**Hand-over after the visit to the national fire and rescue purchasing office**

They want an observation quadcopter with a 30x zoom camera on a stabilised gimbal, to search and watch over fires and floods. It goes to tender as a framework for about 200 aircraft a year. Bids are scored on price and on the cost of repairs, and broken arms and legs are their commonest repair.

What they need:

- 40 minutes of hover on a full charge with the camera fitted.
- Payloads up to 2 kg, camera included, exchanged in the field.
- No more than 7 kg at take-off with the camera.
- Ready to fly, it stands in a vehicle bay 1.15 m square and 430 mm high.
- It also travels by car, taken apart by gloved hands without tools. No piece may then be longer than 600 mm, and nothing may go together the wrong way.
- Batteries travel by air, so none may exceed 100 Wh.
- The camera sees from the horizon to straight down, and stays level while the aircraft leans 15° any way. The picture must be steady at full zoom.
- On the ground the camera clears stones 25 mm high, wherever it points.
- The pilot has a fixed forward view by day and by heat. The aircraft holds its place near buildings when satellites drop out.
- IP54, from -10 to +40 °C.
- The data link uses the 2.4 GHz band of their ground stations.

Works cost should stay below €7,000 each, with tooling spread over three years.

We have milling, turning, sheet metal, moulding and several kinds of printing in house. Regular suppliers cover castings, forgings, composites, rubber, springs, coatings, electronics, motors and standard parts.

**Design reasoning**

**Lift and energy set the size**

I budget 5.67 kg with the camera, so each rotor hovers at 13.9 N. Hover power falls as propellers grow. An 18-inch (458 mm) propeller sweeps 0.165 m² and needs 82 W of ideal power; at 56% overall efficiency, four need 585 W. With 15-inch propellers that becomes 585 × 18/15 = 702 W, and 389 Wh would last only 33 minutes. Motors on an 800 mm diagonal leave at least 104 mm between neighbouring propeller discs, and the aircraft fills a square of about 1,030 mm.

**Four packs, because of the 100 Wh rule**

One large battery would be simpler, but 389 Wh in one case breaks the 100 Wh rule. Six 21700 cells make 6 × 3.6 V × 4.5 Ah = 97 Wh, so I use four packs. They lie in a pinwheel in a drum-shaped frame, 238 mm across its flats, and plug down onto one power board. One bayonet lid covers them all.

**Arms that come off**

Folding arms would keep their wires connected, but a broken one would mean bench work. Plug-in arms are quick to replace, and the longest piece is an arm with its propeller turned along it: 43 + 248 + 229 = 520 mm.

A plug 24 mm across enters 40 mm into a reamed sleeve with 0.08 mm of play. A swivelling latch draws it home by a cam. Spring pins carry the current, three to a pole at 9 A each, behind a 25 A fuse. A key pin stands on one side for clockwise arms and on the other for anticlockwise ones, and each socket has the wrong hole blanked.

**Stiff arms at a moulding's price**

Full thrust is 30 N, which makes 30 × 0.248 = 7.4 N m at the arm's seam. The tubes bear that easily, at 7,400 × 10/5,850 = 13 N/mm² where such carbon stands hundreds; the nylon plug, sleeve and screws are still to be load-tested. Vibration decides. The rotors turn at about 55 Hz in hover and 80 Hz at most.

A nylon skin alone has about a fifteenth of the spar's bending stiffness along its slim part. A laid-up carbon shell would be stiff, but 800 a year by hand don't suit the cost aim. So a moulded PA6-GF30 skin gives the shape, and a stock carbon tube of 18 x 14 mm inside it carries the load. A second tube, 20 x 18.1 mm, lies over its root, where the bending is greatest.

At 190 GPa the tubes alone give 192 N/mm at the motor. With 0.3 kg there, √(192,000/0.3)/2π = 127 Hz. Ordinary 110 GPa tube would give 97 Hz, too near the top rotor speed. Blades pass at twice the rotor speed, so in hover with a full payload, at about 62 Hz, they still come close to the arm's 127 Hz. The tubes of the longer arms called for below must be sized to clear this, with and without payload.

**Rotors and turning**

Each propeller sits directly on an outrunner of 280 rpm/V, or 0.034 N m/A. The peak of 0.83 N m takes 24 A, within the fuse. At 4,800 rpm that is 417 W at the shaft, which lifts 30 N at a figure of merit of 0.62. Two 686 bearings carry the shaft.

Each pod is canted 3° about its arm. In hover this adds 13.9 × sin 3° × 0.4 = 0.29 N m to the 0.38 N m of propeller drag that turns the aircraft.

**Dry electronics, warm radio**

The main boards lie in a closed bay under the frame. Foam gaskets, 1.2 mm thick, are squeezed to 0.8 mm against hard stops, so screw torque doesn't matter. The vision computer and radio give off 14 W. A sealed bay alone would trap that heat, so an aluminium heat sink fills an opening in the floor, with its fins and fan outside. I estimate 2 K/W, or 68 °C on a 40 °C day, which has to be checked against the ratings of both; if it is too hot, the fins must grow.

A daylight and a thermal camera look forward. Four small cameras look down, to hold position without satellites.

**A camera that hangs softly**

A two-axis head would leave heading to the aircraft, which is too coarse for a 30x picture. I use three direct-drive axes. Yaw and roll travel ±20°; pitch travels from 20° up to 120° down.

The ball hangs 44 mm ahead of the yaw axis. With the aircraft leaning 15°, about 0.54 kg × 9.81 × sin 15° × 0.044 m = 0.06 N m pulls on that motor. It gets a 46 mm motor rated at 0.14 N m. Brass weights balance roll and pitch, so 36 mm motors of 0.08 N m suffice there: they could hold that mass 0.08/(0.54 × 9.81) = 0.015 m off balance.

Four silicone dampers of 4.8 N/mm carry about 0.8 kg, which bounces at 25 Hz, well below the hovering rotors. Pins through them catch the gimbal if one tears.

The payload clips to a milled receiver by two hooks. Two locating pins, 38 and 30 mm from the middle, let it on one way only.

**Legs**

Four carbon tubes, 11 x 9 mm, snap into sockets and splay 30°. The hood's rim reaches √(73.6² + 45²) = 86 mm from the ball's centre, which stands 117 mm high. That leaves 30 mm at the worst angle. The beacon's top is then at 383 mm.

**Processes for 200 a year**

- **Moulding.** Arm parts run to 800 a year and repay moulds. The frame and bay are also moulded, as open tubs with drafted walls. Side holes are drilled in jigs, which saves slides in the tools.
- **Nylon powder printing.** Latches, gimbal covers and the payload collar have springs, undercuts or deep pockets. Printed in PA12, they need no tools.
- **Milling and turning.** Gimbal links, motor bases and rotors are aluminium 6061, because bearings and pilots need true seats.
- **Laser cutting.** Gaskets, pads and cover plates come from sheet.

**Leads, assembly and service**

No lead hangs outside the arms: supply and bus run in the spar's 14 mm bore. Gimbal bundles pass through hollow motor shafts and twist with the limited travel, so no slip rings are needed.

The frame takes its sockets, tray, deck and power board first. The lower housing is filled on the bench, plugged in while it hangs 50 mm low on service loops, and closed with ten screws. Arms, packs, lid and gimbal are built apart and fitted by hand. Each pack's cells are wired to their board before the block enters its case.

**Check against the brief**

The changes called for below aren't in the model yet: it still has the 18-inch propellers, the present arms, dampers and motors, and the unstiffened frame.

- **40 minutes: missed, on my present estimate.** 389 Wh / 585 W gives 40 minutes at the budgeted 5.67 kg. The pieces add up to nearer 6.2 kg, which needs about 669 W and gives 35 minutes, or 34 with some 25 W for the electronics. Cells of 5 Ah would help, but make 108 Wh packs. Before release, larger propellers on longer arms, with softer dampers because they turn more slowly, must bring the total down to 389 × 60/40 = 584 W, and further by what the cells themselves lose at 6.8 A each, which is to be measured. Their size has to be worked out within the vehicle bay and the 600 mm, and, though they add weight, the aircraft kept below 6.6 kg with all its changes, by enough to cover the cells' losses too: at 6.6 kg even 600 mm propellers need 585 × (6.6/5.67)^1.5 × 458/600 + 25 = 586 W.
- **2 kg payload: missed for long hover, as the motors are too weak; lift met, coupling and endurance to be tested.** At about 7.4 kg it hovers on 60% of 120 N. Each motor then gives 0.50 N m, above its continuous 0.45, so motor temperature may limit such flights. Before release, stronger motors must carry this hover continuously, with the larger propellers' drag; they too add weight.
- **7 kg: met as drawn,** at an estimated 6.2 kg, to be weighed with the new propellers, motors and frame.
- **Vehicle bay: met as drawn,** about 1,030 mm square and 383 mm high; to be checked with the larger propellers.
- **600 mm: met as drawn,** 520 mm; the longer arms are to be checked too.
- **No tools, one way only: met by the shapes.** Use with gloves is to be tested.
- **100 Wh: met,** 97 Wh.
- **View and 15° lean: met.** Pitch needs 15° up and 105° down, and has 20° and 120°. Roll has 20°.
- **25 mm ground clearance: met,** 30 mm.
- **Steady picture: missed, on my present estimate.** This is the main weak spot. The nylon frame is softer than the arms, and I expect modes of the whole aircraft at roughly 50 to 70 Hz, among the rotor speeds. I chose nylon for its price, but before its mould is ordered the frame must be stiffened between the arm sockets until these modes, with the longer arms and heavier motors, clear the larger propellers' speeds. How has to be worked out, at some cost in weight and money; the first aircraft still needs a vibration test at the camera and inertial units, also with a full payload.
- **Forward views: met,** by the two fixed cameras.
- **Position without satellites: to be tested,** with its software.
- **2.4 GHz link: met** by the radio chosen; pairing with their stations is to be tested.
- **IP54 and -10 to +40 °C: to be tested.**
- **€7,000: not costed.** Stock tube in moulded skins, the nylon frame and tool-free printed parts serve it. Larger propellers, stronger motors and a stiffer frame add to it, so it must be costed with them before we bid. Repairs, which are scored too, aren't costed either: a broken arm takes a new bonded skin, spar and pod, to be priced along with spare legs.

design.py (build123d, millimetres) builds the pieces and their assembly, and ends with product, the parts list, where each made piece names the folder of its shop programs. Its other words: bodies: what moves as one, the first standing still; joins: how the copies of a body hold; joints: a tree, each at 0 in the pose drawn; stops: copies that meet at the end of a range; followers: pushed along until they touch; cables: drawn only; order: each copy with the way it comes from, and how far; show: about six seconds of the product at work; limbs: a latch, tab or flap that bends as part of its piece; carries: the load of its use; yearly: how many are made in a year; spec: the ratings, loads, sizes and flows of such a product; drives: what moves each axis; tools: tool points with their payload; balances: it walks, flies, swims or balances. Part 1 of 4:

FILE: design.py
"""Observation quadcopter with plug-in arms, legs and batteries, and a zoom camera on a three-axis gimbal."""

import math
from functools import cache

from build123d import *


ADD, CUT, KEEP = Mode.ADD, Mode.SUBTRACT, Mode.INTERSECT


def polar(r, angle):
    return r * math.cos(math.radians(angle)), r * math.sin(math.radians(angle))


def ring_of(count, diameter, start=0):
    return [polar(diameter / 2, start + 360 * k / count) for k in range(count)]


def corners(x, y):
    return [(x, y), (-x, y), (-x, -y), (x, -y)]


def slope(angle):
    return math.tan(math.radians(angle))


# ---------------------------------------------------------------- layout
MOTOR_R = 400
ARM_Z = 313
ARM_ANGLES = (45, 135, 225, 315)
CANTS = (3, -3, 3, -3)  # each pod is rolled about its arm; positive under a clockwise rotor
BLADE_ANGLES = (-3, 50, 5, 22)
DRAFT = 0.6
GASKET_T, GASKET_GAP = 1.2, 0.8  # silicone sponge, squeezed by a third against hard stops
SEAL_T, SEAL_GAP = 2, 1.35  # the same where more tolerances add up
PRESS = 0.03  # dowel holes are reamed so much under size

# ---------------------------------------------------------------- frame and battery tray
FRAME_Z, FRAME_H, FRAME_WALL = 285, 43, 2.4
DRUM_R, DRUM_FLAT, SOCKET_FLAT = 124, 119, 117
PLATE_W, PLATE_H, PLATE_T, PLATE_Z = 70, 32, 1.52, 21.5
PLATE_SCREWS = corners(30, 12)
PORT_D = 18  # service port behind each cover plate
GUSSET_Y, GUSSET_ROWS = 27.6, [(2, 17, 2.4), (41, 7, 1.65)]  # rows: height, depth, thickness
FLOOR_OPENING = 90
WIRE_HOLES, WIRE_HOLE_D = corners(42, 84), 14
DECK_SCREWS = corners(50, 70)
TRAY_SCREWS, TRAY_BOSS_H = corners(30, 101), 14
TRAY_Z, TRAY_RIM, TRAY_WALL = FRAME_Z + FRAME_H, 4, 2
WELL_W, DIVIDER_AT, POST_W, POST_TOP = 153.6, 7, 15.6, TRAY_RIM - 1.5

# ---------------------------------------------------------------- batteries
PACK_W, PACK_L, PACK_H, PACK_WALL = 68, 81.6, 44.8, 1.4
PACK_AT = (42.4, 35.4)
PACK_Z = FRAME_Z + FRAME_WALL + TRAY_WALL
CELL_D, CELL_L, CELL_PITCH, CELL_Y = 21.2, 70.2, 21.7, -31.6  # size 21700
CELL_ROWS = (12.2, 12.2 + CELL_PITCH)
CELL_SPOTS = [(k * CELL_PITCH, z) for z in CELL_ROWS for k in (-1, 0, 1)]
LINK_T, CAP_D, CAP_H = 0.3, 10, 0.3
FRONT_LINKS = list(zip((CELL_PITCH / 2, -CELL_PITCH / 2), CELL_ROWS))
VENT_D, PACK_VENT = 12, (14, 24)
PACK_BOARD, PACK_BOARD_Y = (64, 41, 1), -33.4
PACK_PLUG_Y, BLADES, BLADE_HOLE = -36.7, (-8, -4, 0, 4, 8), 2

# ---------------------------------------------------------------- lid
LID_Z, LID_R, LID_H, LID_WALL = TRAY_Z + TRAY_RIM, 114, 8, 1.8
DOME_Z, DOME_R, DOME_RIM, DOME_H = LID_Z + LID_H + GASKET_GAP, 113, 8.5, 25
DOME_SCREW_R, DOME_SCREW_ANGLE, DOME_SEAT = 107, 30, 5.5
DOME_SCREWS = ring_of(4, 2 * DOME_SCREW_R, DOME_SCREW_ANGLE)
STUD_R, STUD_ANGLES, STUD_TURN, STUD_DROP = 95, (45, 145, 235, 325), 8, TRAY_WALL  # bayonet; the odd stud lets it lock one way only
STUDS = [polar(STUD_R, angle) for angle in STUD_ANGLES]
LID_CONTACT, LID_CONTACT_HOLE, INDEX_ANGLE = (10, 7, 1), (10.2, 7.2, 1), 112.5  # on the axis, so that its pins only wipe 0.4 as the lid turns
LID_PAD_T, LID_BOW = 3, 0.5  # the contact reaches as much further down as pad and pins bow the lid's floor up
ANTENNAS = [(-42, 0), (42, 0)]
GROUND_T = 0.3

# ---------------------------------------------------------------- arm: x runs outward from the seam at its root
SEAM_R, FLANGE_T, ARM_WALL = 152, 3, 1.8
SOCKET_L, SOCKET_WALL = SEAM_R - FLANGE_T - SOCKET_FLAT, 2.2
# rows: x, width, height, fullness, height of the middle
SOCKET_ROWS = [(0, 71, 45, 6, -3.5), (SOCKET_L, 60, 36.6, 6, 0)]
ARM_ROWS = [(0, 60, 36.6, 6, 0), (14, 55, 33, 5, 0), (26, 44, 29, 4.2, 0), (42, 31, 25.5, 3.5, 0), (66, 25.5, 23.8, 3.1, 0), (200, 22.8, 21.2, 3, 0)]
NECK_ROWS = [(-48, 22.8, 21.2, 3, 0), (-42, 22.9, 21.3, 3, 0), (-36, 23.8, 21.8, 3, 0.2), (-30, 27, 23, 3, 0.7), (-24, 35, 24.6, 3, 1.3), (-18, 44, 25.2, 3, 1.5)]
ARM_L = ARM_ROWS[-1][0]
PLUG_D, PLUG_L, PLUG_PLAY, SLEEVE_HOLE = 24, 40, 0.08, 28  # the sleeve is reamed and the plug milled
KEY_SPOTS, KEY_D, KEY_L = [(21, 1), (-21, 1)], 4, 6  # of a clockwise and an anticlockwise arm; each socket has the other hand's hole blanked
SOCKET_SCREWS = corners(21, 9.5)
GLUE_GAP, ROOT_LAP, POD_LAP = 0.15, 14, 18
SPAR_D, SPAR_BORE, SPAR_DEPTH, SPAR_CHAMFER = 18, 14, 30, 0.4  # a carbon tube carries the arm from within the plug into the pod
DOUBLER_D, DOUBLER_BORE, DOUBLER_L = 20, SPAR_D + 0.1, 140  # a second one lies over its root
SPAR_L, SPAR_SEAT, POD_BORE = SPAR_DEPTH + ARM_L + POD_LAP, DOUBLER_D + 0.2, SPAR_D + 0.5
SLIM_WALL, SLIM_X, ROUNDING_X = 1.2, 50, 140  # the arm tube's wall round the spar, where it is so thin, and where the bore begins to turn round
CANT_KEY_R, CANT_KEY_T, CANT_KEY_W, CANT_KEY_L = 10.2, 1, 3, 4
ROOT_PIN_X, ROOT_PIN_Z, POD_PIN_X, POD_PIN_Z = 6, -17.3, -37, 10.9  # a pin backs each bonded lap; the pod's is placed from the motor
CONTACT_D, SPRING_PIN_H, TARGET_T, BOARD_T = 20, 6.4, 2, 1.6
STANDOFF_L = 12
LATCH_X, LATCH_Z, LATCH_R, LATCH_SWING = 12, 23.5, 11.5, 80
CATCH_X, CATCH_Z, PIN_HOLE = -10, 13.3, 2.95
FINGER_X, FINGER_Y, FINGER_T, FINGER_L, HOOK_H = -20.2, -6.5, 2.2, 9.4, 4.4  # the latch's tapered detent finger: its face and its root

# ---------------------------------------------------------------- pod, motor and propeller
POD_R, POD_TOP, POD_BOTTOM, POD_WALL, POD_ROOF = 30.5, 14.5, -11.5, 3, 3.5
POD_SCREW_CIRCLE, POD_SCREW_ANGLE, POD_SCREW_SEAT = 41, 100, 2.6
POD_SCREWS = ring_of(3, POD_SCREW_CIRCLE, POD_SCREW_ANGLE)
SINK_Z, SINK_T, SINK_FLANGE, PAD_T = -16.5, 7, 5.1, 0.5
ESC_Z, ESC_D = SINK_Z + SINK_T + PAD_T, 53
LAMPS, LAMP_D, LAMP_HOLE, LAMP_T, LAMP_SEAT = ring_of(2, 22, 130), 15, 12, 2, 2.6
DIMPLES = [polar(21.2, POD_SCREW_ANGLE + a) for a in range(0, 360, 30) if a % 120]
MOTOR_SCREWS = ring_of(4, 25, 45)  # motor face: four M3 on a 25 mm circle
LEAD_HOLE, LEAD_HOLE_D, LEAD_NOTCH, LEADS = (-13.1, 0), 7, 8, ring_of(3, 3.3, -120)
MOTOR_FLANGE_T, STATOR_Z, STATOR_H, TUBE_TOP, BEARING_W = 4.5, 10, 10, 21, 5
JOURNAL_D, SHAFT_SEAT_D, SHIM_T = 5.98, 6.03, 0.5
BELL_D, BELL_Z, BELL_H, BELL_RECESS, FLUX_Z, FLUX_H = 44, 21, 9.5, 2.6, 9, 14
BELL_VENTS, BELL_VENT_D = ring_of(6, 29.6), 7
PROP_SCREWS = [(0, -6), (0, 6)]  # propeller seat: 4 mm pilot and two M3 at 12 mm
HUB_D, HUB_T, HUB_BORE, PROP_WASHER_T = 20, 5, 4.1, 2
PROP_Z = BELL_Z + BELL_H + HUB_T / 2
# rows: radius, chord, blade angle, thickness, sweep, droop
BLADE_ROWS = [(4, 16, 0, 4.4, 0, 0), (14, 15, 5, 4, 0, 0), (28, 17, 15, 3.7, 0, 0), (50, 28, 22, 3.4, 0.5, 0.4), (82, 39, 20, 3.1, 2.5, 0.8), (112, 37, 15, 2.7, 1.5, 0.8),
              (150, 32, 11, 2.3, 0.5, 0.8), (185, 25, 8.5, 2, 0, 1), (211, 18, 7, 1.7, 1, 1.4), (223, 11, 6.5, 1.4, 2.5, 1.7), (229, 4, 6.5, 1.2, 4, 2)]
BLADE_CAMBER = 0.06
BLADE_STATIONS = (4, 11, 19, 28, 39, 52, 66, 82, 98, 115, 133, 151, 169, 186, 200, 211, 219, 225, 229)

# ---------------------------------------------------------------- legs
LEG_D, LEG_BORE, LEG_SPLAY = 11, 9, 30
LEG_R, LEG_Z = 147.5, 267  # where the leg leaves its socket
LEG_REACH = LEG_Z / math.cos(math.radians(LEG_SPLAY))
LEG_DEPTH, FOOT_FLOOR, FOOT_H, FOOT_BORE = 22, 9, 30, LEG_D + 0.1
LEG_PLUG_L, PRONG_WIDTHS, PRONG_SPAN = 12, (3.6, 2.2), 6  # unlike prongs let the leg in one way only
LEG_SCREWS = [(101, -10), (101, 10), (100, 0)]
FERRULE_D, FERRULE_BORE = 13.2, LEG_D + 0.2  # a flanged liner spreads the leg's prying force round its socket

# ---------------------------------------------------------------- electronics bay
BAY_W, BAY_L, BAY_R, BAY_H, BAY_WALL, BAY_BILGE = 170, 204, 22, 31, 2, 16
DECK_W, DECK_L, DECK_H, DECK_STEP = 114, 200, 12, 8.5
SKIDS, SKID_H = [(-63, -8), (63, -8)], 2.5
BAY_Z = FRAME_Z - DECK_H - GASKET_GAP - BAY_H
# place, the way to the wall, and whether the screw's well is open to that side
BAY_WELLS = [*(((x, y), math.copysign(90, y), True) for x, y in corners(48, 96.5)),
             *(((x, y), 90 - math.copysign(90, x), False) for x, y in corners(77, 78)),
             ((79, 0), 0, True), ((-79, 0), 180, True)]
BAY_SCREWS = [spot for spot, _, _ in BAY_WELLS]
WELL_SLOT, WELL_SCOOP = 6, 9
POWER_BOARD, POWER_SCREWS, POWER_DROP = (104, 140, BOARD_T), corners(47, 52), 6
COMPUTER_BOARD, COMPUTER_Y, COMPUTER_Z, COMPUTER_SCREWS = (124, 150, BOARD_T), 10, 13, corners(57, 48)
COOLER_Y, COOLER_T, FIN_H, FIN_L, FIN_T, FIN_PITCH = 80, 3, 10, 54, 1, 3.4  # 0.011 m2 of blown fins, about 2 K/W for 14 W
FINS = [FIN_PITCH * k for k in range(-4, 5)]
COOLER_SCREWS, FAN_SCREWS, FAN_W, FAN_H = corners(33.5, 10), [(-12, -12), (12, 12)], 30, 7
FAN_LEAD, STATIC_VENT = (-47, 52), (23, -23)  # in the floor; the receiver shelters the vent
COOLER_OPENING = (FIN_L + 1, 2 * FINS[-1] + FIN_T + 1)
MODULE_W, MODULE_L, MODULE_AT, MODULE_PLUG_Y, MODULE_GAP = 45, 68, (-8.5, 50), -24, 0.8
SWITCH_D, SWITCH_Z, SWITCH_L = 8, 23.5, 16
RADIO_AT, RADIO_ANTENNAS = (28.5, 66), [(-54, -8), (54, -8)]
NAV_Y, NAV_PADS, NAV_PAD_H, NAV_POST_H = -8, corners(27, 14), 3, 6
NAV_BOARD, NAV_SPOTS, NAV_SCREWS = (28, 34, 1), [(-17, 0), (17, 0)], [(-10.5, -13.5), (10.5, 13.5)]
NOSE_W, NOSE_H, NOSE_D, NOSE_Y, NOSE_Z, BEZEL_T = 86, 49, 23.5, -102.2, 254.5, 2
NOSE_SCREWS, NOSE_MOUNTS, NOSE_CABLE = corners(37.5, 20), [(-31, 9), (31, 9)], (0, 9)
NOSE_FOOT, NOSE_SEAT, NOSE_MOUNT_DEPTH, NOSE_CABLE_D = 0.35, 3.8, 5.2, 8
EYES = [(-14, -1), (14, -1)]
COMPASS_BOARD, COMPASS_Y, COMPASS_Z = (32, 21.6, 1), -20, 12.4  # in the camera box, 125 from the middle of the packs' four plugs
VISION_H, VISION_EYES, VISION_SCREWS = 8, [(105, -20), (105, 20)], [(103, -37), (103, 37)]
VISION_SEAT = 3.6

# ---------------------------------------------------------------- payload coupling
RECEIVER_W, RECEIVER_SPAN, RECEIVER_L, RECEIVER_H, RECEIVER_FLOOR, LEDGE_H = 95, 114, 90, 9, 3, 5
RECEIVER_Z = BAY_Z - RECEIVER_H
RECEIVER_SCREWS = corners(36, 48)
PAYLOAD_PINS, PAYLOAD_PIN_L = [(-38, 0), (30, 0)], 10
PAYLOAD_PLUG_W, PAYLOAD_SOCKET_SCREWS = 21, [(-16.5, 0), (16.5, 0)]  # 2 x 10 contacts at 2 mm
COLLAR_W, COLLAR_L, COLLAR_H, COLLAR_WALL, COLLAR_FLOOR, TAB_W = 92, 82, 14.2, 1.6, 2.5, 56
COLLAR_Z, LEDGE_W = RECEIVER_Z - COLLAR_H, TAB_W + 2
HOOK_W, LEDGE_Y, PAYLOAD_SLOT = 22, 45, (16, 6, 2.5)
CONTROLLER_BOARD, CONTROLLER_Z, CONTROLLER_SCREWS = (46, 74, BOARD_T), 8, corners(19, 33)
COLLAR_SCREWS, COLLAR_LID_T, COLLAR_LEDGE = [*CONTROLLER_SCREWS, *corners(38, 18)], 2, 2
BOOT_HOLE, BOOT_SKIRT, BOOT_FOLD = 20, 42, 3.8
COLLAR_ROOM = (COLLAR_W - 2 * COLLAR_WALL, COLLAR_L - 2 * COLLAR_WALL)
DAMPERS, DAMPER_H, DAMPER_NECK, DAMPER_END = corners(30, 27), 7.5, 8, 3.3
DAMPER_WALL = 2
SPIDER_T, SPIDER_EDGE = 6, 1.5
SPIDER_Z = COLLAR_Z + COLLAR_FLOOR - DAMPER_H - SPIDER_T

# ---------------------------------------------------------------- gimbal
YAW_Y = 10
BALL_Y, BALL_Z, BALL_R, BALL_WALL, BALL_SIDE = -34, 117, 50, 1.8, 38.5
PITCH_POSE, PITCH_UP, PITCH_DOWN, YAW_RANGE, ROLL_RANGE, OVERRUN = 20, 20, 120, 20, 20, 5
DRIVE_D, YAW_DRIVE_D, DRIVE_L, DRIVE_BORE = 36, 46, 15, 5  # the yaw motor is larger, as the ball hangs ahead of its axis
PILOT_D, PILOT_L, SPIGOT_L, PILOT_PLAY = 10, 1, 0.6, 0.04  # each rotor and base is centred in its link
DRIVE_FLANGE_T, DRIVE_STATOR_Z, DRIVE_TUBE_TOP, DRIVE_DISC_Z, THIN_BEARING_W, THIN_SEAT = 4, 5.6, 10.2, 11.6, 2.5, 11.99
BASE_SCREWS, ROTOR_SCREWS = ring_of(4, 29, 45), ring_of(4, 20, 45)  # M2.5
DRIVE_LEAD, DRIVE_LEAD_D = (10.6, 0), 2.7  # phase leads pass here to the encoder board
ENCODER_SCREWS, ENCODER_HOLE, ENCODER_T = [(0, -11), (0, 11)], 15.5, 1
SENSOR_AT, SENSOR_NOTCH = (-9, 0), 7  # beside the four-pole ring magnet and level with it: 88 mT radial, 75 mT tangential; absolute over half a turn
STRAP_W, STRAP_T, STRAP_BACK = 28, 4, 5
YOKE_X, YOKE_Y, YOKE_R, YOKE_NOSE = 40, 53, 24, -15
ROLL_FACE = YOKE_Y + STRAP_BACK + DRIVE_L  # from the ball's centre to the yaw link
LINK_Z, LINK_NOSE, LINK_FOOT = SPIDER_Z - DRIVE_L, 13, 15
LINK_Y, LINK_DROP = BALL_Y + ROLL_FACE - YAW_Y, LINK_Z - BALL_Z
CABLE_HOLE, GROOVE_W, GROOVE_DEPTH = 7, 4, 3  # cable way
YAW_COVER_R, YAW_COVER_SCREWS, YAW_STOP = 28, [(-9, 16), (9, 16)], (0, -24)
ROLL_COVER_SCREWS, ROLL_STOPS = [(-9, 44), (9, 44)], [(-10, 22.3), (10, 22.3)]
SIDE_COVER_R, SIDE_COVER_X, SIDE_COVER_SCREWS, SIDE_COVER_SEAT = 24, 52, [(27, -8), (27, 8)], 46.2
PITCH_STOP_R, STOP_D, ROLL_STOP_D, ROLL_WEIGHT_T = 16, 3, 4, 2.28
CRADLE_X, CRADLE_T, CRADLE_W, CRADLE_TOP, CRADLE_FLOOR, CRADLE_R = YOKE_X - DRIVE_L, 2.7, 30, 26.5, -28, 4.5
SHELL_SCREWS, SHELL_SEAT = [(0, -22.3), (0, 22.3)], CRADLE_X + 2.4
CAMERA_SCREWS, CAMERA_SLOT = [(-10, 0), (10, 0)], (6.4, 2.4)
CAMERA_W, CAMERA_BACK, WEIGHT_AT, WEIGHT_SEAT = 41, 32, (5, 0), 6
GYRO_BOARD, GYRO_SCREWS, GYRO_Z = (28, 20, 1), [(-10, 0), (10, 0)], 27.5
HOOD_L, HOOD_R, MASK_AT = 74, 45, 45
IDLER_FLANGE_T, IDLER_SEAT, IDLER_PIN_L = 3.4, 10.5, 10.1

# ---------------------------------------------------------------- plugs and wire pads, each on its own board
ARM_PLUGS, BUS_PLUGS = corners(34, 70), corners(22, 70)
SOCKET_FEEDS, CONTACT_FEEDS = [(-12, 0), (0, -9), (12, 0)], [(-3.4, 6.6), (0, -7), (3.4, 6.6)]  # plus, bus, minus
ESC_FEEDS, ESC_PHASES = [(-11.5, -5), (-21.5, 0), (-14, 6.2)], [(4.5, -7), (4.5, 0), (4.5, 7)]
CELL_TAPS = [CELL_SPOTS[0], *((x, 23) for x in (-11.5, -4, 9.5, 4, 12)), CELL_SPOTS[5]]  # from minus to plus, as seen on the pack
COMPUTER_PORTS = {"power": (0, -65), "lid": (12, 76), "front": [(-26, -56), (26, -56)], "vision": [(52, 60), (-52, 60), (-44, -56), (44, -56)],
                  "navigation": [(-12, 22), (12, 22)], "fan": (-44, 76), "payload": (-54, -40), "compass": (-28, -46), "radio": [(20, 44), (38, 44)]}
PAYLOAD_FEED, COMPASS_LEAD = (40, 8), (0, 6.5)  # on the power board and the compass board
CONTROLLER_PORTS, ENCODER_PORT = [(-6, 7), (-6, 13), (6, 13), (6, 7)], (-7, 0)  # yaw, roll, pitch, camera
PHASE_PORTS, PHASE_PAD_X = [(-15, 22), (0, 19), (15, 22)], 7

# ---------------------------------------------------------------- turned pieces: outside and bore as (diameter, z), z rising
MOTOR_BASE = ([(31.4, 0), (32, 0.3), (32, 3.9), (30.8, MOTOR_FLANGE_T), (18, MOTOR_FLANGE_T), (18, STATOR_Z), (15.96, STATOR_Z), (15.96, TUBE_TOP - 0.3), (15.36, TUBE_TOP)],
              [(13.6, 0), (12.99, 0.3), (12.99, BEARING_W), (11, BEARING_W), (11, TUBE_TOP - BEARING_W), (12.99, TUBE_TOP - BEARING_W), (12.99, TUBE_TOP - 0.3), (13.6, TUBE_TOP)])  # seats for 686 bearings
MOTOR_SHAFT = ([(5.4, -2.6), (JOURNAL_D, -2.3), (JOURNAL_D, -1.25), (5, -1.25), (5, -SHIM_T), (JOURNAL_D, -SHIM_T), (JOURNAL_D, TUBE_TOP + 0.5), (7.6, TUBE_TOP + 0.5),
                (7.6, BELL_Z + BELL_RECESS), (SHAFT_SEAT_D, BELL_Z + BELL_RECESS), (SHAFT_SEAT_D, 29.8), (5.7, 30.3), (3.95, 30.3), (3.95, 36.7), (3.35, 37)], [])
MOTOR_BELL = ([(41.36, 0), (41.96, 0.3), (41.96, 2), (BELL_D, 2), (BELL_D, 3.2), (28, 6.6), (19, 6.6), (19, BELL_H - 0.3), (18.4, BELL_H)],
              [(38.6, 0), (38.6, BELL_RECESS), (6, BELL_RECESS), (6, BELL_H)])
FLUX_RING = ([(43.6, 0), (BELL_D, 0.2), (BELL_D, FLUX_H)], [(42, 0), (42, FLUX_H - 0.3), (42.6, FLUX_H)])
PROP_WASHER = ([(19, 0), (19, 1.5), (18, PROP_WASHER_T)], [(4.2, 0), (4.2, PROP_WASHER_T)])
POD_COVER = ([(47.6, 0), (50.6, 1.4), (52.4, 4.2), (54.6, 4.2), (54.6, SINK_FLANGE), (52.6, SINK_FLANGE), (52.6, SINK_T)], [])  # seat for a 52 x 1.5 O-ring
SPIGOT_D, PILOT_SHAFT = ENCODER_HOLE - PILOT_PLAY, PILOT_D - PILOT_PLAY
DRIVE_BASE = ([(SPIGOT_D - 0.4, -SPIGOT_L), (SPIGOT_D, 0.2 - SPIGOT_L), (SPIGOT_D, 0), (35.4, 0), (DRIVE_D, 0.3), (DRIVE_D, DRIVE_FLANGE_T), (17, DRIVE_FLANGE_T), (17, DRIVE_STATOR_Z),
               (14.96, DRIVE_STATOR_Z), (14.96, 9.9), (14.36, DRIVE_TUBE_TOP)],
              [(12.6, -SPIGOT_L), (THIN_SEAT, 0.3 - SPIGOT_L), (THIN_SEAT, THIN_BEARING_W), (11, THIN_BEARING_W), (11, DRIVE_TUBE_TOP - THIN_BEARING_W),
               (THIN_SEAT, DRIVE_TUBE_TOP - THIN_BEARING_W), (THIN_SEAT, 9.9), (12.6, DRIVE_TUBE_TOP)])  # seats for MR128 bearings
DRIVE_ROTOR, YAW_ROTOR = (
    ([(7.38, -3.7), (7.98, -3.4), (7.98, -1.75), (7, -1.75), (7, -0.8), (7.98, -0.8), (7.98, DRIVE_TUBE_TOP), (9.2, DRIVE_TUBE_TOP), (9.2, DRIVE_DISC_Z),
      (d - 2.65, DRIVE_DISC_Z), (d - 2.05, 11.9), (d - 2.05, 13), (d, 13), (d, 14.7), (d - 0.6, DRIVE_L),
      (PILOT_SHAFT, DRIVE_L), (PILOT_SHAFT, DRIVE_L + PILOT_L - 0.3), (PILOT_SHAFT - 0.6, DRIVE_L + PILOT_L)],
     [(DRIVE_BORE, -3.7), (DRIVE_BORE, DRIVE_L), (CABLE_HOLE, DRIVE_L), (CABLE_HOLE, DRIVE_L + PILOT_L)]) for d in (DRIVE_D, YAW_DRIVE_D))
IDLER_HUB = ([(PILOT_SHAFT - 0.6, -PILOT_L), (PILOT_SHAFT, 0.3 - PILOT_L), (PILOT_SHAFT, 0), (25.4, 0), (26, 0.3), (26, 3.1), (25.4, IDLER_FLANGE_T), (12, IDLER_FLANGE_T), (12, 14.1), (11.4, 14.4)],
             [(3, -PILOT_L), (3, IDLER_SEAT), (8.6, IDLER_SEAT), (8.6, 14.1), (9.2, 14.4)])
# The idler pin finds its bearing's centre within 0.3 each way, and its screw then clamps it there; it floats endwise in the bearing
IDLER_PIN = ([(7.38, 0), (7.98, 0.3), (7.98, 9.1), (9.2, 9.1), (9.2, IDLER_PIN_L)], [(3.6, 0), (3.6, IDLER_PIN_L)])
TRIM_WEIGHT = ([(27.4, 0), (28, 0.3), (28, 8), (26, 9)], [(3.4, 0), (3.4, WEIGHT_SEAT), (6.5, WEIGHT_SEAT), (6.5, 9)])
LEG_FERRULE = ([(15, -3), (16.6, -2), (16.6, 0), (FERRULE_D, 0), (FERRULE_D, LEG_DEPTH - 0.3), (FERRULE_D - 0.6, LEG_DEPTH)],
               [(FERRULE_BORE + 1.2, -3), (FERRULE_BORE, -2), (FERRULE_BORE, LEG_DEPTH)])

CENTRE = [(0, 0)]
FRONT = Plane.XZ  # sketch axes x and z, facing -y
SIDE = Plane.YZ  # sketch axes y and z, facing +x


# ================================================================ features
def turned(points, mode=ADD, on=Plane.XY, spots=CENTRE):
    """Revolves a closed outline of (diameter, z) about the plane's normal, at each spot."""
    solid = Solid.revolve(Face(Wire.make_polygon([(d / 2, 0, z) for d, z in points])), 360, Axis.Z)
    add([on.location * Pos(x, y) * solid for x, y in spots], mode=mode)


def lathe_form(form):
    outside, bore = form
    turned(outside + (bore[::-1] or [(0, outside[-1][1]), (0, outside[0][1])]))


def posts(spots, d, z0, z1, mode=ADD, draft=0, on=Plane.XY):
    """Round bosses, d across at z0 and narrowing toward z1 by the draft."""
    end = d - 2 * abs(z1 - z0) * slope(draft)
    turned([(0, z0), (d, z0), (end, z1), (0, z1)], mode, on, spots)


def holes(spots, d, z0, z1, draft=0, on=Plane.XY):
    posts(spots, d, z0, z1, CUT, draft, on)


def insert_holes(spots, d, z0, z1, on=Plane.XY, seat=5, draft=0):
    """Moulded holes for heat-set inserts with a thread of d: a seat, and room for the screw's tip beyond it."""
    holes(spots, d + 1, z0, z0 + math.copysign(seat, z1 - z0), draft, on)
    holes(spots, d + 0.8, z0, z1, DRAFT, on)


def prism(sketch, z0, z1, mode=ADD, draft=0, on=Plane.XY):
    extrude(on.offset(z0) * sketch, amount=z1 - z0, taper=draft, mode=mode)


def oblong(w, l, r=0, at=(0, 0), turn=0):
    with BuildSketch() as outline:
        with Locations(at):
            RectangleRounded(w, l, r, rotation=turn) if r else Rectangle(w, l, rotation=turn)
    return outline.sketch


def slab(w, l, r, z0, z1, mode=ADD, at=(0, 0), draft=0, turn=0, on=Plane.XY):
    """A block with round corners, w x l at z0 and narrowing toward z1 by the draft."""
    if draft:
        less = abs(z1 - z0) * slope(draft)
        far = oblong(w - 2 * less, l - 2 * less, r and max(r - less, 0.2), at, turn)
        loft([on.offset(z0) * oblong(w, l, r, at, turn), on.offset(z1) * far], ruled=True, mode=mode)
    else:
        prism(oblong(w, l, r, at, turn), z0, z1, mode, on=on)


def frame_gasket(outside, inside, thickness=GASKET_T):
    """A flat gasket between two oblongs, each given by width, length and corner radius."""
    with BuildPart() as gasket:
        slab(*outside, 0, thickness)
        slab(*inside, 0, thickness, CUT)
    return gasket.part


def shape_of(points):
    with BuildSketch() as outline:
        Polygon(*points, align=None)
    return outline.sketch


def arc_slot(r, start, sweep, width):
    with BuildSketch() as outline:
        with BuildLine(mode=Mode.PRIVATE) as path:
            CenterArc((0, 0), r, start, sweep)
        SlotArc(path.edge(), width)
    return outline.sketch


def row_at(rows, x):
    """The row at x, on curves that pass through the given rows and never overshoot them."""
    rates = [[(v - u) / (b[0] - a[0]) for u, v in zip(a, b)] for a, b in zip(rows, rows[1:])]
    slopes = [rates[0], *([2 * p * q / (p + q) if p * q > 0 else 0 for p, q in zip(a, b)] for a, b in zip(rates, rates[1:])), rates[-1]]
    k = sum(row[0] < x for row in rows[1:-1])
    h = rows[k + 1][0] - rows[k][0]
    t = (x - rows[k][0]) / h
    return [(1 + 2 * t) * (1 - t) ** 2 * a + t * (1 - t) ** 2 * h * p + t * t * (3 - 2 * t) * b + t * t * (t - 1) * h * q
            for a, b, p, q in zip(rows[k], rows[k + 1], slopes[k], slopes[k + 1])]


def closed_spline(points):
    return Wire([Edge.make_spline([Vector(p) for p in points], periodic=True, parameters=list(range(len(points) + 1)))])


def oval(x, w, h, n, mid, wall=0):
    """A section across x; fullness n is 2 for an ellipse and 6 for a near square."""
    turns = [polar(1, 270 + 9 * k) for k in range(40)]
    reach = [(abs(c) ** n + abs(s) ** n) ** (-1 / n) for c, s in turns]
    return closed_spline([(x, (w / 2 - wall) * r * c, mid + (h / 2 - wall) * r * s) for r, (c, s) in zip(reach, turns)])


def skin(rows, stations, wall=0):
    return Solid.make_loft([oval(*row_at(rows, x), wall) for x in stations])


# ================================================================ frame
def drum_plan(z, wall=0):
    """The drum's outline at height z above its underside: a circle with eight flats."""
    less = wall + (ARM_Z - FRAME_Z - z) * slope(DRAFT)
    with BuildSketch() as plan:
        Circle(DRUM_R - less)
        Rectangle(2 * (DRUM_FLAT - less), 2 * (DRUM_FLAT - less), mode=KEEP)
        Rectangle(2 * (SOCKET_FLAT - less), 2 * (SOCKET_FLAT - less), rotation=45, mode=KEEP)
        fillet(plan.vertices(), 15 - less)
    return plan.sketch


def drum(z0, z1, wall=0, edge=0):
    with BuildPart() as body:
        loft([Plane.XY.offset(z) * drum_plan(z, wall) for z in (z0, z1)], ruled=True)
        if edge:
            fillet(body.edges().group_by(Axis.Z)[0], edge)
    return body.part


PLATE_SEATS = [Rot(0, 0, 90 * k) * Pos(0, (ARM_Z - FRAME_Z - PLATE_Z) * slope(DRAFT) - DRUM_FLAT, PLATE_Z) * Rot(90 + DRAFT, 0, 0) for k in range(4)]
SOCKET_SEATS = [Rot(0, 0, a) * Pos(SOCKET_FLAT, 0, ARM_Z - FRAME_Z) * SIDE.location for a in ARM_ANGLES]


def frame_moulding():
    with BuildPart() as frame:
        add(drum(0, FRAME_H, edge=4))
        add(drum(FRAME_WALL, FRAME_H + 1, FRAME_WALL, edge=1.6), mode=CUT)
        # pads behind the cover plates' inserts
        for side in range(4):
            for x, _ in PLATE_SCREWS[:2]:
                slab(9, 3.6, 0, 2, 38.5, at=(x, 2.9 - DRUM_FLAT), draft=DRAFT, on=Plane(Rot(0, 0, 90 * side)))
        # two gussets behind each arm socket hand its moment to the floor and the tray's lip
        for angle in ARM_ANGLES:
            for y in (-GUSSET_Y, GUSSET_Y):
                sections = [Plane(Rot(0, 0, angle)).offset(z) * oblong(depth, t, 0, (SOCKET_FLAT - 2 - depth / 2, y)) for z, depth, t in GUSSET_ROWS]
                loft(sections, ruled=True)
        # bosses for the tray and the deck
        posts(TRAY_SCREWS, 8.4, 1, TRAY_BOSS_H, draft=1)
        insert_holes(TRAY_SCREWS, 3, TRAY_BOSS_H, FRAME_WALL)
        posts(DECK_SCREWS, 8.2, 1, 7, draft=1)
        holes(DECK_SCREWS, 4, 0, 5.2)
        # ways for battery plugs and wires
        slab(FLOOR_OPENING, FLOOR_OPENING, 6, 0, FRAME_WALL, CUT)
        holes(WIRE_HOLES, WIRE_HOLE_D, 0, FRAME_WALL)
        for angle in ARM_ANGLES:
            holes(LEG_SCREWS, 3.4, 0, FRAME_WALL, on=Plane(Rot(0, 0, angle)))
        for angle in (0, 180):
            posts(VISION_SCREWS, 7, 1, VISION_SEAT, draft=2, on=Plane(Rot(0, 0, angle)))
            holes(VISION_SCREWS, 3.2, 0, VISION_SEAT, on=Plane(Rot(0, 0, angle)))
            holes(VISION_EYES, 5, 0, FRAME_WALL, on=Plane(Rot(0, 0, angle)))
    return frame.part


def make_frame():
    with BuildPart() as frame:
        add(frame_moulding())
        for seat in PLATE_SEATS:
            holes(PLATE_SCREWS, 4, -6, 1, on=Plane(seat))
            holes(CENTRE, PORT_D, -6, 1, on=Plane(seat))
        for seat in SOCKET_SEATS:
            holes(SOCKET_SCREWS, 3.4, -4, 1, on=Plane(seat))
            holes(CENTRE, SLEEVE_HOLE, -4, 1, on=Plane(seat))
    return frame.part


def make_cover_plate():
    with BuildPart() as plate:
        slab(PLATE_W, PLATE_H, 4, 0, PLATE_T)
        holes(PLATE_SCREWS, 3.4, 0, PLATE_T)
    return plate.part


def make_port_seal():
    with BuildPart() as seal:  # the plate's inserts stand proud as its stops
        slab(PLATE_W - 0.6, PLATE_H - 0.6, 3.7, 0, GASKET_T)
        holes(CENTRE, PORT_D + 0.6, 0, GASKET_T)
        holes(PLATE_SCREWS, 4.8, 0, GASKET_T)
    return seal.part


def make_tray_seal():
    with BuildPart() as seal:
        prism(drum_plan(FRAME_H, 0.1), 0, SEAL_T)
        prism(drum_plan(FRAME_H, FRAME_WALL + 0.1), 0, SEAL_T, CUT)
    return seal.part


def make_battery_tray():
    # The frame's top, with a well for four packs
    under, floor = TRAY_RIM - TRAY_WALL, FRAME_WALL - FRAME_H
    with BuildPart() as tray:
        loft([drum_plan(FRAME_H), Plane.XY.offset(TRAY_RIM) * drum_plan(FRAME_H, 0.1)], ruled=True)
        fillet(tray.edges().group_by(Axis.Z)[-1], 3.5)
        split(bisect_by=Plane.XY.offset(SEAL_GAP))
        prism(drum_plan(FRAME_H, FRAME_WALL + 0.25), -1.5, SEAL_GAP)
        loft([Plane.XY.offset(z) * drum_plan(FRAME_H, wall) for z, wall in ((-1.5, 3.9), (under, 4.1))], ruled=True, mode=CUT)
        slab(WELL_W + 3.6, WELL_W + 3.6, 5.2, floor, under + 1, draft=-DRAFT, turn=45)
        slab(WELL_W, WELL_W, 3.4, floor + TRAY_WALL, TRAY_RIM, CUT, draft=-DRAFT, turn=45)
        for angle in ARM_ANGLES:
            bay = Plane(Rot(0, 0, angle))
            slab(1.9, WELL_W / 2 + DIVIDER_AT + 1, 0, floor + 1, floor + 14, at=(DIVIDER_AT, (WELL_W / 2 - DIVIDER_AT + 1) / 2), draft=DRAFT, on=bay)
            slab(12, 16, 0, -2, 0, CUT, at=(SOCKET_FLAT - 3, 0), on=bay)
            slab(28, 7.4, 1, floor, floor + TRAY_WALL, CUT, at=(PACK_AT[0], PACK_AT[1] + PACK_PLUG_Y), on=bay)
            slab(44, 48, 8, floor, floor + TRAY_WALL, CUT, at=(PACK_AT[0], PACK_AT[1] + 5), on=bay)
        # a hollow post between the packs carries the lid's contact and its lead
        slab(POST_W, POST_W, 2, floor + 1, POST_TOP, draft=DRAFT, turn=45)
        slab(POST_W - 3.6, POST_W - 3.6, 1, floor, POST_TOP - TRAY_WALL, CUT, draft=DRAFT, turn=45)
        slab(*LID_CONTACT_HOLE, POST_TOP - TRAY_WALL, POST_TOP, CUT, turn=45)
        seat = TRAY_BOSS_H - FRAME_H
        posts(TRAY_SCREWS, 11.6, seat, under + 1, draft=-1)
        holes(TRAY_SCREWS, 8, seat + TRAY_WALL, TRAY_RIM, draft=-1)
        holes(TRAY_SCREWS, 3.4, seat, seat + TRAY_WALL)
        # keyholes of the lid's bayonet, each with a ramp that draws the lid 1.1 down, and a 0.6 detent on a finger 15 long
        for start in STUD_ANGLES:
            prism(arc_slot(STUD_R, start, STUD_TURN, 6.5), under, TRAY_RIM, CUT)
            turned([(0, under), (19, under), (10, under + 1.1), (10, TRAY_RIM), (0, TRAY_RIM)], CUT, spots=[polar(STUD_R, start + STUD_TURN)])
            prism(arc_slot(STUD_R - 2.3, start - 7.7, 7.5, 1.6), under, TRAY_RIM, CUT)
            prism(arc_slot(STUD_R - 5.9, start - 7.7, 10.7, 1.6), under, TRAY_RIM, CUT)
            slab(3.4, 1.4, 0, under, TRAY_RIM, CUT, at=polar(STUD_R - 4.3, start + 3), turn=start + 3)
            posts([polar(STUD_R - 3.7, start + 1.5)], 2.6, under, TRAY_RIM)
        slab(4, 1.2, 0, TRAY_RIM - 0.4, TRAY_RIM, CUT, at=polar(LID_R + 3, INDEX_ANGLE), turn=INDEX_ANGLE)  # index for the locked lid
    return tray.part


# ================================================================ battery pack
def make_battery_case():
    with BuildPart() as case:
        slab(PACK_W, PACK_L, 3, 0, PACK_H, draft=-DRAFT)
        slab(PACK_W - 2 * PACK_WALL, PACK_L - 2 * PACK_WALL, 1.6, PACK_WALL, PACK_H, CUT, draft=-DRAFT)
        # ridges under, between and in front of the cells, and guides for the board
        for y in (-16, 24):
            slab(56, 1.3, 0, 1, CELL_ROWS[0] - CELL_D / 2, at=(0, y), draft=DRAFT)
        slab(56, 1.3, 0, 1, 6, at=(0, CELL_Y - 0.75), draft=DRAFT)
        for x in (-CELL_PITCH / 2, CELL_PITCH / 2):
            slab(1.7, 56, 0, 1, 7.6, at=(x, 4), draft=DRAFT)
        for x in (1.9 - PACK_W / 2, PACK_W / 2 - 1.9):
            slab(2.8, 1.6, 0, 1, 26, at=(x, PACK_BOARD_Y - 1.9), draft=DRAFT)
        slab(21, 3, 0.5, 0, PACK_WALL, CUT, at=(0, PACK_PLUG_Y))
    return case.part


def make_battery_lid():
    grown = 2 * PACK_H * slope(DRAFT)
    with BuildPart() as lid:
        slab(PACK_W + grown, PACK_L + grown, 3.4, 0, PACK_WALL, draft=2)
        # tongues that locate it for welding, and a fin that stops 0.4 under the lid
        for side in (-1, 1):
            slab(1.2, PACK_L - 8, 0, 0, -2, at=(side * ((PACK_W + grown) / 2 - PACK_WALL - 0.75), 0), draft=2)
        slab(36, 1.4, 0.6, PACK_WALL, PACK_WALL + 2.2, draft=2)
        holes([PACK_VENT], VENT_D, 0, PACK_WALL)  # its membrane bursts if a cell gasses
    return lid.part


def make_vent_membrane():
    with BuildPart() as membrane:
        posts(CENTRE, VENT_D + 7, 0, 0.3)
    return membrane.part


def make_pull_ribbon():
    low, top, t = 15, PACK_H + PACK_WALL, 0.25
    y0, y1 = (PACK_L / 2 + z * slope(DRAFT) for z in (low, top))
    with BuildPart() as ribbon:  # it pulls in line with the blades
        prism(shape_of([(y0, low), (y0 + t, low), (y1 + t, top + t), (5, top + t), (5, top), (y1, top)]), -7.5, 7.5, on=SIDE)
    return ribbon.part


def make_cell():
    with BuildPart() as cell:
        posts(CENTRE, CELL_D, 0, CELL_L - CAP_H)
        chamfer(cell.edges().filter_by(GeomType.CIRCLE), 0.6)
        posts(CENTRE, CAP_D, CELL_L - CAP_H, CELL_L)  # plus
    return cell.part


def make_cell_link():
    with BuildPart() as link:
        slab(CELL_PITCH + 9, 10, 2, 0, LINK_T)
    return link.part


def make_board_spacer():
    with BuildPart() as spacer:  # holds the board on the cell block, which is wired before it goes into the case
        slab(CELL_PITCH + 7, 8, 1, 0, CELL_Y - LINK_T - PACK_BOARD_Y)
    return spacer.part


def bare_board(size, screws=(), d=2.7, r=3, at=(0, 0)):
    with BuildPart() as board:
        slab(size[0], size[1], r, 0, size[2], at=at)
        holes(screws, d, 0, size[2])
    return board.part


def make_battery_board():
    return bare_board(PACK_BOARD, r=2)


def make_battery_socket():
    with BuildPart() as socket:
        slab(24, 4.6, 0, 0, 10)
        for x in BLADES:
            slab(2.7, 0.9, 0, 0, 8, CUT, at=(x, 0))
    return socket.part


def make_battery_plug():
    height = PACK_Z - FRAME_Z + POWER_DROP - 0.3
    with BuildPart() as plug:
        slab(26, 6, 1, 0, height)
        for x in BLADES:
            slab(2.5, 0.8, 0, height, height + 8.5, at=(x, 0))
            posts([(x, 0)], BLADE_HOLE - 0.3, 0, -BOARD_T - 1)
    return plug.part


# ================================================================ lid
def make_lid_base():
    under = LID_H - LID_WALL
    with BuildPart() as base:
        turned([(0, under), (2 * LID_R - 6.4, under), (2 * LID_R - 4.4, under - 1), (2 * LID_R - 4, SEAL_GAP), (2 * LID_R, SEAL_GAP),
                (2 * LID_R - 0.2, 4), (2 * LID_R - 1.2, 4.3), (2 * LID_R - 1.4, LID_H), (0, LID_H)])
        # bosses for the dome's inserts and the bayonet's studs
        for k, spot in enumerate(DOME_SCREWS):
            angle = DOME_SCREW_ANGLE + 90 * k
            slab(9.4, 7.4, 3, under + 0.5, 2.5, at=polar(DOME_SCREW_R + 1, angle), turn=angle, draft=1)
        holes(DOME_SCREWS, 3.5, 2.5, LID_H)
        posts(STUDS, 6.2, under, -STUD_DROP, draft=DRAFT)
        holes(STUDS, 2.45, -STUD_DROP, under)
        # the contact's seat, a breather for the dome, and an index rib
        slab(*LID_CONTACT_HOLE, under, LID_H, CUT, turn=45)
        holes([(0, 60)], 2, under, LID_H)
        slab(1.6, 1.2, 0, SEAL_GAP, 3.8, at=polar(LID_R - 0.3, INDEX_ANGLE), draft=1, turn=INDEX_ANGLE)
    return base.part


def make_lid_seal():
    with BuildPart() as seal:  # the lid's rim turns on it
        posts(CENTRE, 2 * LID_R, 0, SEAL_T)
        holes(CENTRE, 2 * LID_R - 7.4, 0, SEAL_T)
    return seal.part


def make_lid_gasket():
    with BuildPart() as gasket:
        turned([(2 * DOME_R - 7, 0), (2 * DOME_R + 0.4, 0), (2 * DOME_R + 0.4, GASKET_T), (2 * DOME_R - 7, GASKET_T)])
        posts(DOME_SCREWS, 10, 0, GASKET_T)
        holes(DOME_SCREWS, 5.1, 0, GASKET_T)
    return gasket.part


def dome_skin(wall=0):
    r, rim, top = DOME_R - wall, DOME_RIM - wall * 0.8, DOME_H - wall
    with BuildPart() as body:
        with BuildSketch(FRONT) as half:
            with BuildLine():
                Polyline((10, top), (0, top), (0, 0), (r, 0), (r - 1.5, rim))
                TangentArc((10, top), (r - 1.5, rim), tangent=(1, -0.02))
            make_face()
            fillet(half.vertices().sort_by(Axis.X)[-2], 3 - wall)
        revolve(axis=Axis.Z)
    return body.part

def make_dome():
    angles = [DOME_SCREW_ANGLE + 90 * k for k in range(4)]
    with BuildPart() as room:
        add(dome_skin(LID_WALL))
        for angle in angles:
            slab(22, 9.6, 4.7, DOME_SEAT - LID_WALL, 16, CUT, polar(DOME_SCREW_R + 6.2, angle), -1, angle)
            slab(19, 7, 3.4, 0, DOME_SEAT, CUT, polar(DOME_SCREW_R + 6, angle), -1, angle)
    with BuildPart() as dome:
        add(dome_skin())
        add(room.part, mode=CUT)
        for angle in angles:
            slab(18, 6, 2.9, DOME_SEAT, 16, CUT, polar(DOME_SCREW_R + 6, angle), -2, angle)
        posts(DOME_SCREWS, 5, 0, -GASKET_GAP, draft=2)  # stops for the gasket
        holes(DOME_SCREWS, 2.9, -GASKET_GAP, DOME_SEAT)
        holes(CENTRE, 8.2, DOME_H - 3, DOME_H)
    return dome.part


def make_beacon():
    with BuildPart() as beacon:
        turned([(0, -4), (8, -4), (8, 0), (18, 0), (18, 2.5), (13, 4.5), (12, 15.5), (9, 17.5), (0, 17.5)])
    return beacon.part


def make_ground_plane():
    with BuildPart() as sheet:
        slab(146, 66, 20, 0, GROUND_T)
        holes(CENTRE, 24, 0, GROUND_T)
    return sheet.part


def make_satellite_antenna():
    with BuildPart() as antenna:
        slab(30, 30, 2, 0, 4)
        slab(25, 25, 3, 4, 8)
    return antenna.part


def make_lid_pad():
    with BuildPart() as pad:  # keeps the packs from rattling
        posts(CENTRE, 70, 0, LID_PAD_T)
        holes(CENTRE, 44, 0, LID_PAD_T)
    return pad.part


def make_lid_contact():
    with BuildPart() as contact:
        slab(*LID_CONTACT, 1 - LID_BOW - LID_H, 0)
        slab(13, 10, 1, 0, 1.5)
    return contact.part


def make_tray_contact():
    with BuildPart() as contact:
        slab(*LID_CONTACT, -3.5, 0)
        slab(13, 10, 1, POST_TOP - TRAY_RIM, 0)
        posts([(x, y) for x in (-2.5, 0, 2.5) for y in (-1.25, 1.25)], 1.2, 0, 1 - LID_BOW)
    return contact.part


# ================================================================ electronics bay
def make_bay_deck():
    flange = -DECK_STEP
    with BuildPart() as room:
        slab(BAY_W - 6, BAY_L - 6, BAY_R - 3, -DECK_H, flange - BAY_WALL, draft=2)
        slab(DECK_W - 4, DECK_L - 4, 4, flange - BAY_WALL, -BAY_WALL, draft=1)
        for (x, y), way, _ in BAY_WELLS:
            slab(13, 7, 3.4, -DECK_H, 0, CUT, Vector(x, y) + Vector(polar(3, way)), -1, way)
    with BuildPart() as deck:
        slab(BAY_W, BAY_L, BAY_R, -DECK_H, flange, draft=2)
        slab(DECK_W, DECK_L, 6, flange, -GASKET_GAP, draft=1)
        slab(DECK_W - 5.2, DECK_L - 5.2, 3.4, -GASKET_GAP, 0, draft=2)  # stands inside the deck's gasket
        posts(BAY_SCREWS[4:], 7.2, flange, flange + 3.5, draft=2)
        add(room.part, mode=CUT)
        for x in (-54, 54):  # prying notches
            slab(1.4, 1.6, 0, -DECK_H, flange, CUT, at=(x, -BAY_L / 2), draft=-2)
        insert_holes(BAY_SCREWS[:4], 2.5, -DECK_H, -BAY_WALL)
        holes(BAY_SCREWS[4:], 3.5, -DECK_H, flange + 2)
        # posts for the power board, and the ways up into the frame
        posts(POWER_SCREWS, 7.2, -1, -POWER_DROP, draft=1)
        holes(POWER_SCREWS, 3.5, -POWER_DROP, 0)
        holes(DECK_SCREWS, 3.4, -BAY_WALL, 0)
        holes(WIRE_HOLES, WIRE_HOLE_D, -BAY_WALL, 0)
        slab(FLOOR_OPENING, FLOOR_OPENING, 6, -BAY_WALL, 0, CUT)
    return deck.part


def make_deck_gasket():
    return frame_gasket((DECK_W - 0.2, DECK_L - 0.2, 5.9), (DECK_W - 5, DECK_L - 5, 3.5))


def make_bay_gasket():
    with BuildPart() as gasket:
        slab(BAY_W, BAY_L, BAY_R, 0, GASKET_T)
        slab(BAY_W - 7, BAY_L - 7, BAY_R - 3.5, 0, GASKET_T, CUT)
        posts(BAY_SCREWS, 10.6, 0, GASKET_T)
        holes(BAY_SCREWS, 5.3, 0, GASKET_T)
    return gasket.part


def bay_skin(wall=0):
    """A tub whose bilge rounds in to a flat floor, with a keel under the heat sink."""
    def plan(angle):
        rise = (math.cos(math.radians(30)) - math.cos(math.radians(angle))) / (math.cos(math.radians(30)) - math.cos(math.radians(80)))
        tuck = (math.sin(math.radians(80)) - math.sin(math.radians(angle))) / (math.sin(math.radians(80)) - 0.5)
        side, front, rear = (0.3 + wall * (1 - 0.8 * tuck) + reach * tuck for reach in (16, 23, 39))
        return Plane.XY.offset(wall + (BAY_BILGE - wall * 0.8) * rise) * oblong(BAY_W - 2 * side, BAY_L - front - rear, BAY_R - 0.3 - wall + 3 * tuck, (0, (front - rear) / 2))

    with BuildPart() as body:
        loft([plan(angle) for angle in (30, 42, 55, 68, 80)])
        loft([plan(80), Plane.XY.offset(BAY_H) * oblong(BAY_W - 2 * wall, BAY_L - 2 * wall, BAY_R - wall)], ruled=True)
        slab(80 - 2 * wall, 60 - 2 * wall, 9 - wall, wall, BAY_BILGE, at=(0, COOLER_Y - 10), draft=-5)
    return body.part


NOSE_PLANE = Plane((0, NOSE_Y, NOSE_Z - BAY_Z), (1, 0, 0), (0, -1, 0))
SWITCH_PLANE = Plane(Pos(0, BAY_L / 2 - 0.15, SWITCH_Z) * Rot(-91.15, 0, 0))  # lies on the drafted rear wall


def lower_housing_moulding():
    with BuildPart() as room:
        add(bay_skin(BAY_WALL))
        for (x, y), way, is_open in BAY_WELLS:
            outward, width = Vector(x, y) + Vector(polar(5, way)), (WELL_SLOT if is_open else WELL_SCOOP) + 2 * BAY_WALL
            slab(width + 10, width, width / 2 - 0.1, BAY_BILGE + BAY_WALL, 0, CUT, outward, -1, way)
            if is_open:
                slab(17, 7, 3.4, BAY_H, BAY_BILGE, CUT, outward, -DRAFT, way)
            else:
                holes([(x, y)], 7, BAY_H, BAY_BILGE, draft=-DRAFT)
                slab(10, 1.6, 0, BAY_H, BAY_BILGE, CUT, outward, -DRAFT, way)
        for x, _ in NOSE_MOUNTS:
            slab(7, 12, 3, BAY_H - 5, 0, CUT, (x, NOSE_Y + 0.6), -DRAFT)  # pads for the camera box's inserts
    with BuildPart() as housing:
        add(bay_skin())
        add(room.part, mode=CUT)
        for (x, y), way, is_open in BAY_WELLS:
            if is_open:
                slab(16, WELL_SLOT, 2.9, BAY_BILGE - 0.2, -1, CUT, Vector(x, y) + Vector(polar(5, way)), -1, way)
            else:
                holes([(x, y)], WELL_SCOOP, BAY_BILGE - 0.2, -1, draft=-1)
        posts(BAY_SCREWS, 5.2, BAY_H, BAY_H + GASKET_GAP, draft=2)  # stops for the gasket
        holes(BAY_SCREWS, 2.9, BAY_BILGE - 1, BAY_H + GASKET_GAP, draft=-DRAFT)
        for skid in SKIDS:
            slab(6, 84, 2.9, 0, -SKID_H, at=skid, draft=20)
        # posts, bosses and openings in the floor
        posts(COMPUTER_SCREWS, 7.4, 1, COMPUTER_Z, draft=1)
        insert_holes(COMPUTER_SCREWS, 2.5, COMPUTER_Z, BAY_WALL)
        posts(RECEIVER_SCREWS, 8.2, 1, 7.5, draft=1)
        holes(RECEIVER_SCREWS, 4, 0, 5.8)
        slab(*COOLER_OPENING, 0.5, 0, BAY_WALL, CUT, at=(0, COOLER_Y))
        slab(*(side + 4.8 for side in COOLER_OPENING), 2.9, BAY_WALL - GASKET_GAP, BAY_WALL, CUT, at=(0, COOLER_Y))
        holes([*((x, COOLER_Y + y) for x, y in COOLER_SCREWS), FAN_LEAD], 3, 0, BAY_WALL)
        holes([STATIC_VENT], VENT_D, 0, BAY_WALL)  # the hull breathes here, and the barometers read outside air
        slab(*PAYLOAD_SLOT, 0, BAY_WALL, CUT)
    return housing.part


def make_lower_housing():
    with BuildPart() as housing:
        add(lower_housing_moulding())
        holes(NOSE_MOUNTS, 3.5, -NOSE_MOUNT_DEPTH, 0, on=NOSE_PLANE)
        holes([NOSE_CABLE], NOSE_CABLE_D, -4, 0, on=NOSE_PLANE)
        holes(CENTRE, SWITCH_D + 0.2, -4, 1, on=SWITCH_PLANE)
    return housing.part


def make_main_switch():
    with BuildPart() as switch:  # its flush button can't be brushed off in flight
        turned([(0, -SWITCH_L), (7, -SWITCH_L), (7, -8), (SWITCH_D, -8), (SWITCH_D, 0), (11, 0), (11, 0.8), (9.6, 1.5), (6.4, 1.5), (6.4, 1.1), (0, 1.1)])
        for x in (-1.5, 1.5):
            slab(0.4, 1.6, 0, -SWITCH_L - 3, -SWITCH_L, at=(x, 0))
    return switch.part


def make_switch_nut():
    with BuildPart() as nut:
        prism(hexagon(10), 0, 2)
        holes(CENTRE, SWITCH_D, 0, 2)
    return nut.part


def make_camera_grommet():
    neck, wall = NOSE_CABLE_D + 0.2, -BAY_WALL
    with BuildPart() as grommet:
        turned([(2.7, wall - 1.3), (9.4, wall - 1.3), (10.6, wall), (neck, wall), (neck, 0), (10.6, 0), (10.6, 1.3), (2.7, 1.3)])
    return grommet.part


def blade_holes(angle):
    return [tuple(Vector(PACK_AT[0] + x, -PACK_AT[1] - PACK_PLUG_Y).rotate(Axis.Z, angle))[:2] for x in BLADES]


def make_power_board():
    with BuildPart() as board:
        add(bare_board(POWER_BOARD, POWER_SCREWS))
        for angle in ARM_ANGLES:
            holes(blade_holes(angle), BLADE_HOLE, 0, BOARD_T)
    return board.part


def make_computer_board():
    return bare_board(COMPUTER_BOARD, COMPUTER_SCREWS, r=12, at=(0, COMPUTER_Y))


def make_navigation_board():
    return bare_board(NAV_BOARD, NAV_SCREWS, 2.4, 2)


def make_compass_board():
    return bare_board(COMPASS_BOARD, r=1)


def heat_sink_plan():
    half = [(30.5, -65), (30.5, -26), (37.5, -26), (37.5, 17.5)]
    with BuildSketch() as plan:
        Polygon(*half, *((-x, y) for x, y in half[::-1]), align=None)
        fillet(plan.vertices().filter_by(lambda v: abs(v.Y - half[1][1]) < 0.01), 3.3)
        fillet(plan.vertices().group_by(Axis.Y)[0] + plan.vertices().group_by(Axis.Y)[-1], 7)
    return plan.sketch


def make_heat_sink():
    with BuildPart() as sink:  # its fins stand outside the sealed bay; the fan blows up into every gap, and the air leaves to both sides
        prism(heat_sink_plan(), 0, COOLER_T)
        for y in FINS:
            slab(FIN_L, FIN_T, 0, -FIN_H, 0, at=(0, y))
        holes(COOLER_SCREWS, 2.5, 0, COOLER_T)
        holes(FAN_SCREWS, 2, 0, COOLER_T)
    return sink.part


def make_sink_gasket():
    w, l = COOLER_OPENING
    return frame_gasket((w + 4.6, l + 4.6, 2.8), (w - 0.2, l - 0.2, 0.5))


def make_fan_grommet():
    with BuildPart() as grommet:
        turned([(1.2, -1.2), (2.6, -1.2), (4, 0), (3.1, 0), (3.1, BAY_WALL), (5, BAY_WALL), (5, BAY_WALL + 1), (1.2, BAY_WALL + 1)])
    return grommet.part


def make_fan():
    with BuildPart() as fan:
        slab(FAN_W, FAN_W, 2.5, 0, FAN_H)
        holes(CENTRE, FAN_W - 2, 0, FAN_H)
        posts(CENTRE, 14, 0, FAN_H - 0.5)
        for angle in (45, 135):
            slab(FAN_W, 1.4, 0, 0, 1, turn=angle)
        for k in range(7):
            slab(6.5, 0.6, 0, 6, 13.2, at=(0, 4), turn=35, on=Plane(Rot(0, 0, 360 * k / 7) * SIDE.location))
        holes(corners(*FAN_SCREWS[1]), 2.4, 0, FAN_H)
    return fan.part


def make_module_pad():
    with BuildPart() as pad:
        slab(40, 56, 2, 0, MODULE_GAP + 0.4)
    return pad.part


def make_radio_pad():
    with BuildPart() as pad:  # leads the radio's heat to the sink
        slab(20, 26, 2, 0, 4.5)
    return pad.part


def make_vision_module():
    height = COMPUTER_Z - BAY_WALL - COOLER_T - MODULE_GAP
    with BuildPart() as module:
        slab(MODULE_W, MODULE_L, 2, -height, -2)
        slab(36, 6, 0, -2, 0, at=(0, MODULE_PLUG_Y))
        posts(corners(19, 30), 4, -2, 0)
    return module.part


def make_radio():
    with BuildPart() as radio:
        slab(27, 34, 1, 0, 1)
        slab(24, 31, 1, 1, 4)
    return radio.part


def make_radio_antenna():
    with BuildPart() as antenna:
        slab(12, 50, 1, 0, 0.8)
        slab(4, 5, 0, 0.8, 3, at=(0, 20))
    return antenna.part


def make_navigation_tray():
    spots = [(x + u, y + v) for x, y in NAV_SPOTS for u, v in NAV_SCREWS]
    with BuildPart() as tray:
        slab(66, 40, 4, 0, 1.6)
        posts(spots, 5, 1.6, NAV_POST_H)
        holes(spots, 1.7, 0, NAV_POST_H)
        holes(NAV_SPOTS, 14, 0, 1.6)
    return tray.part
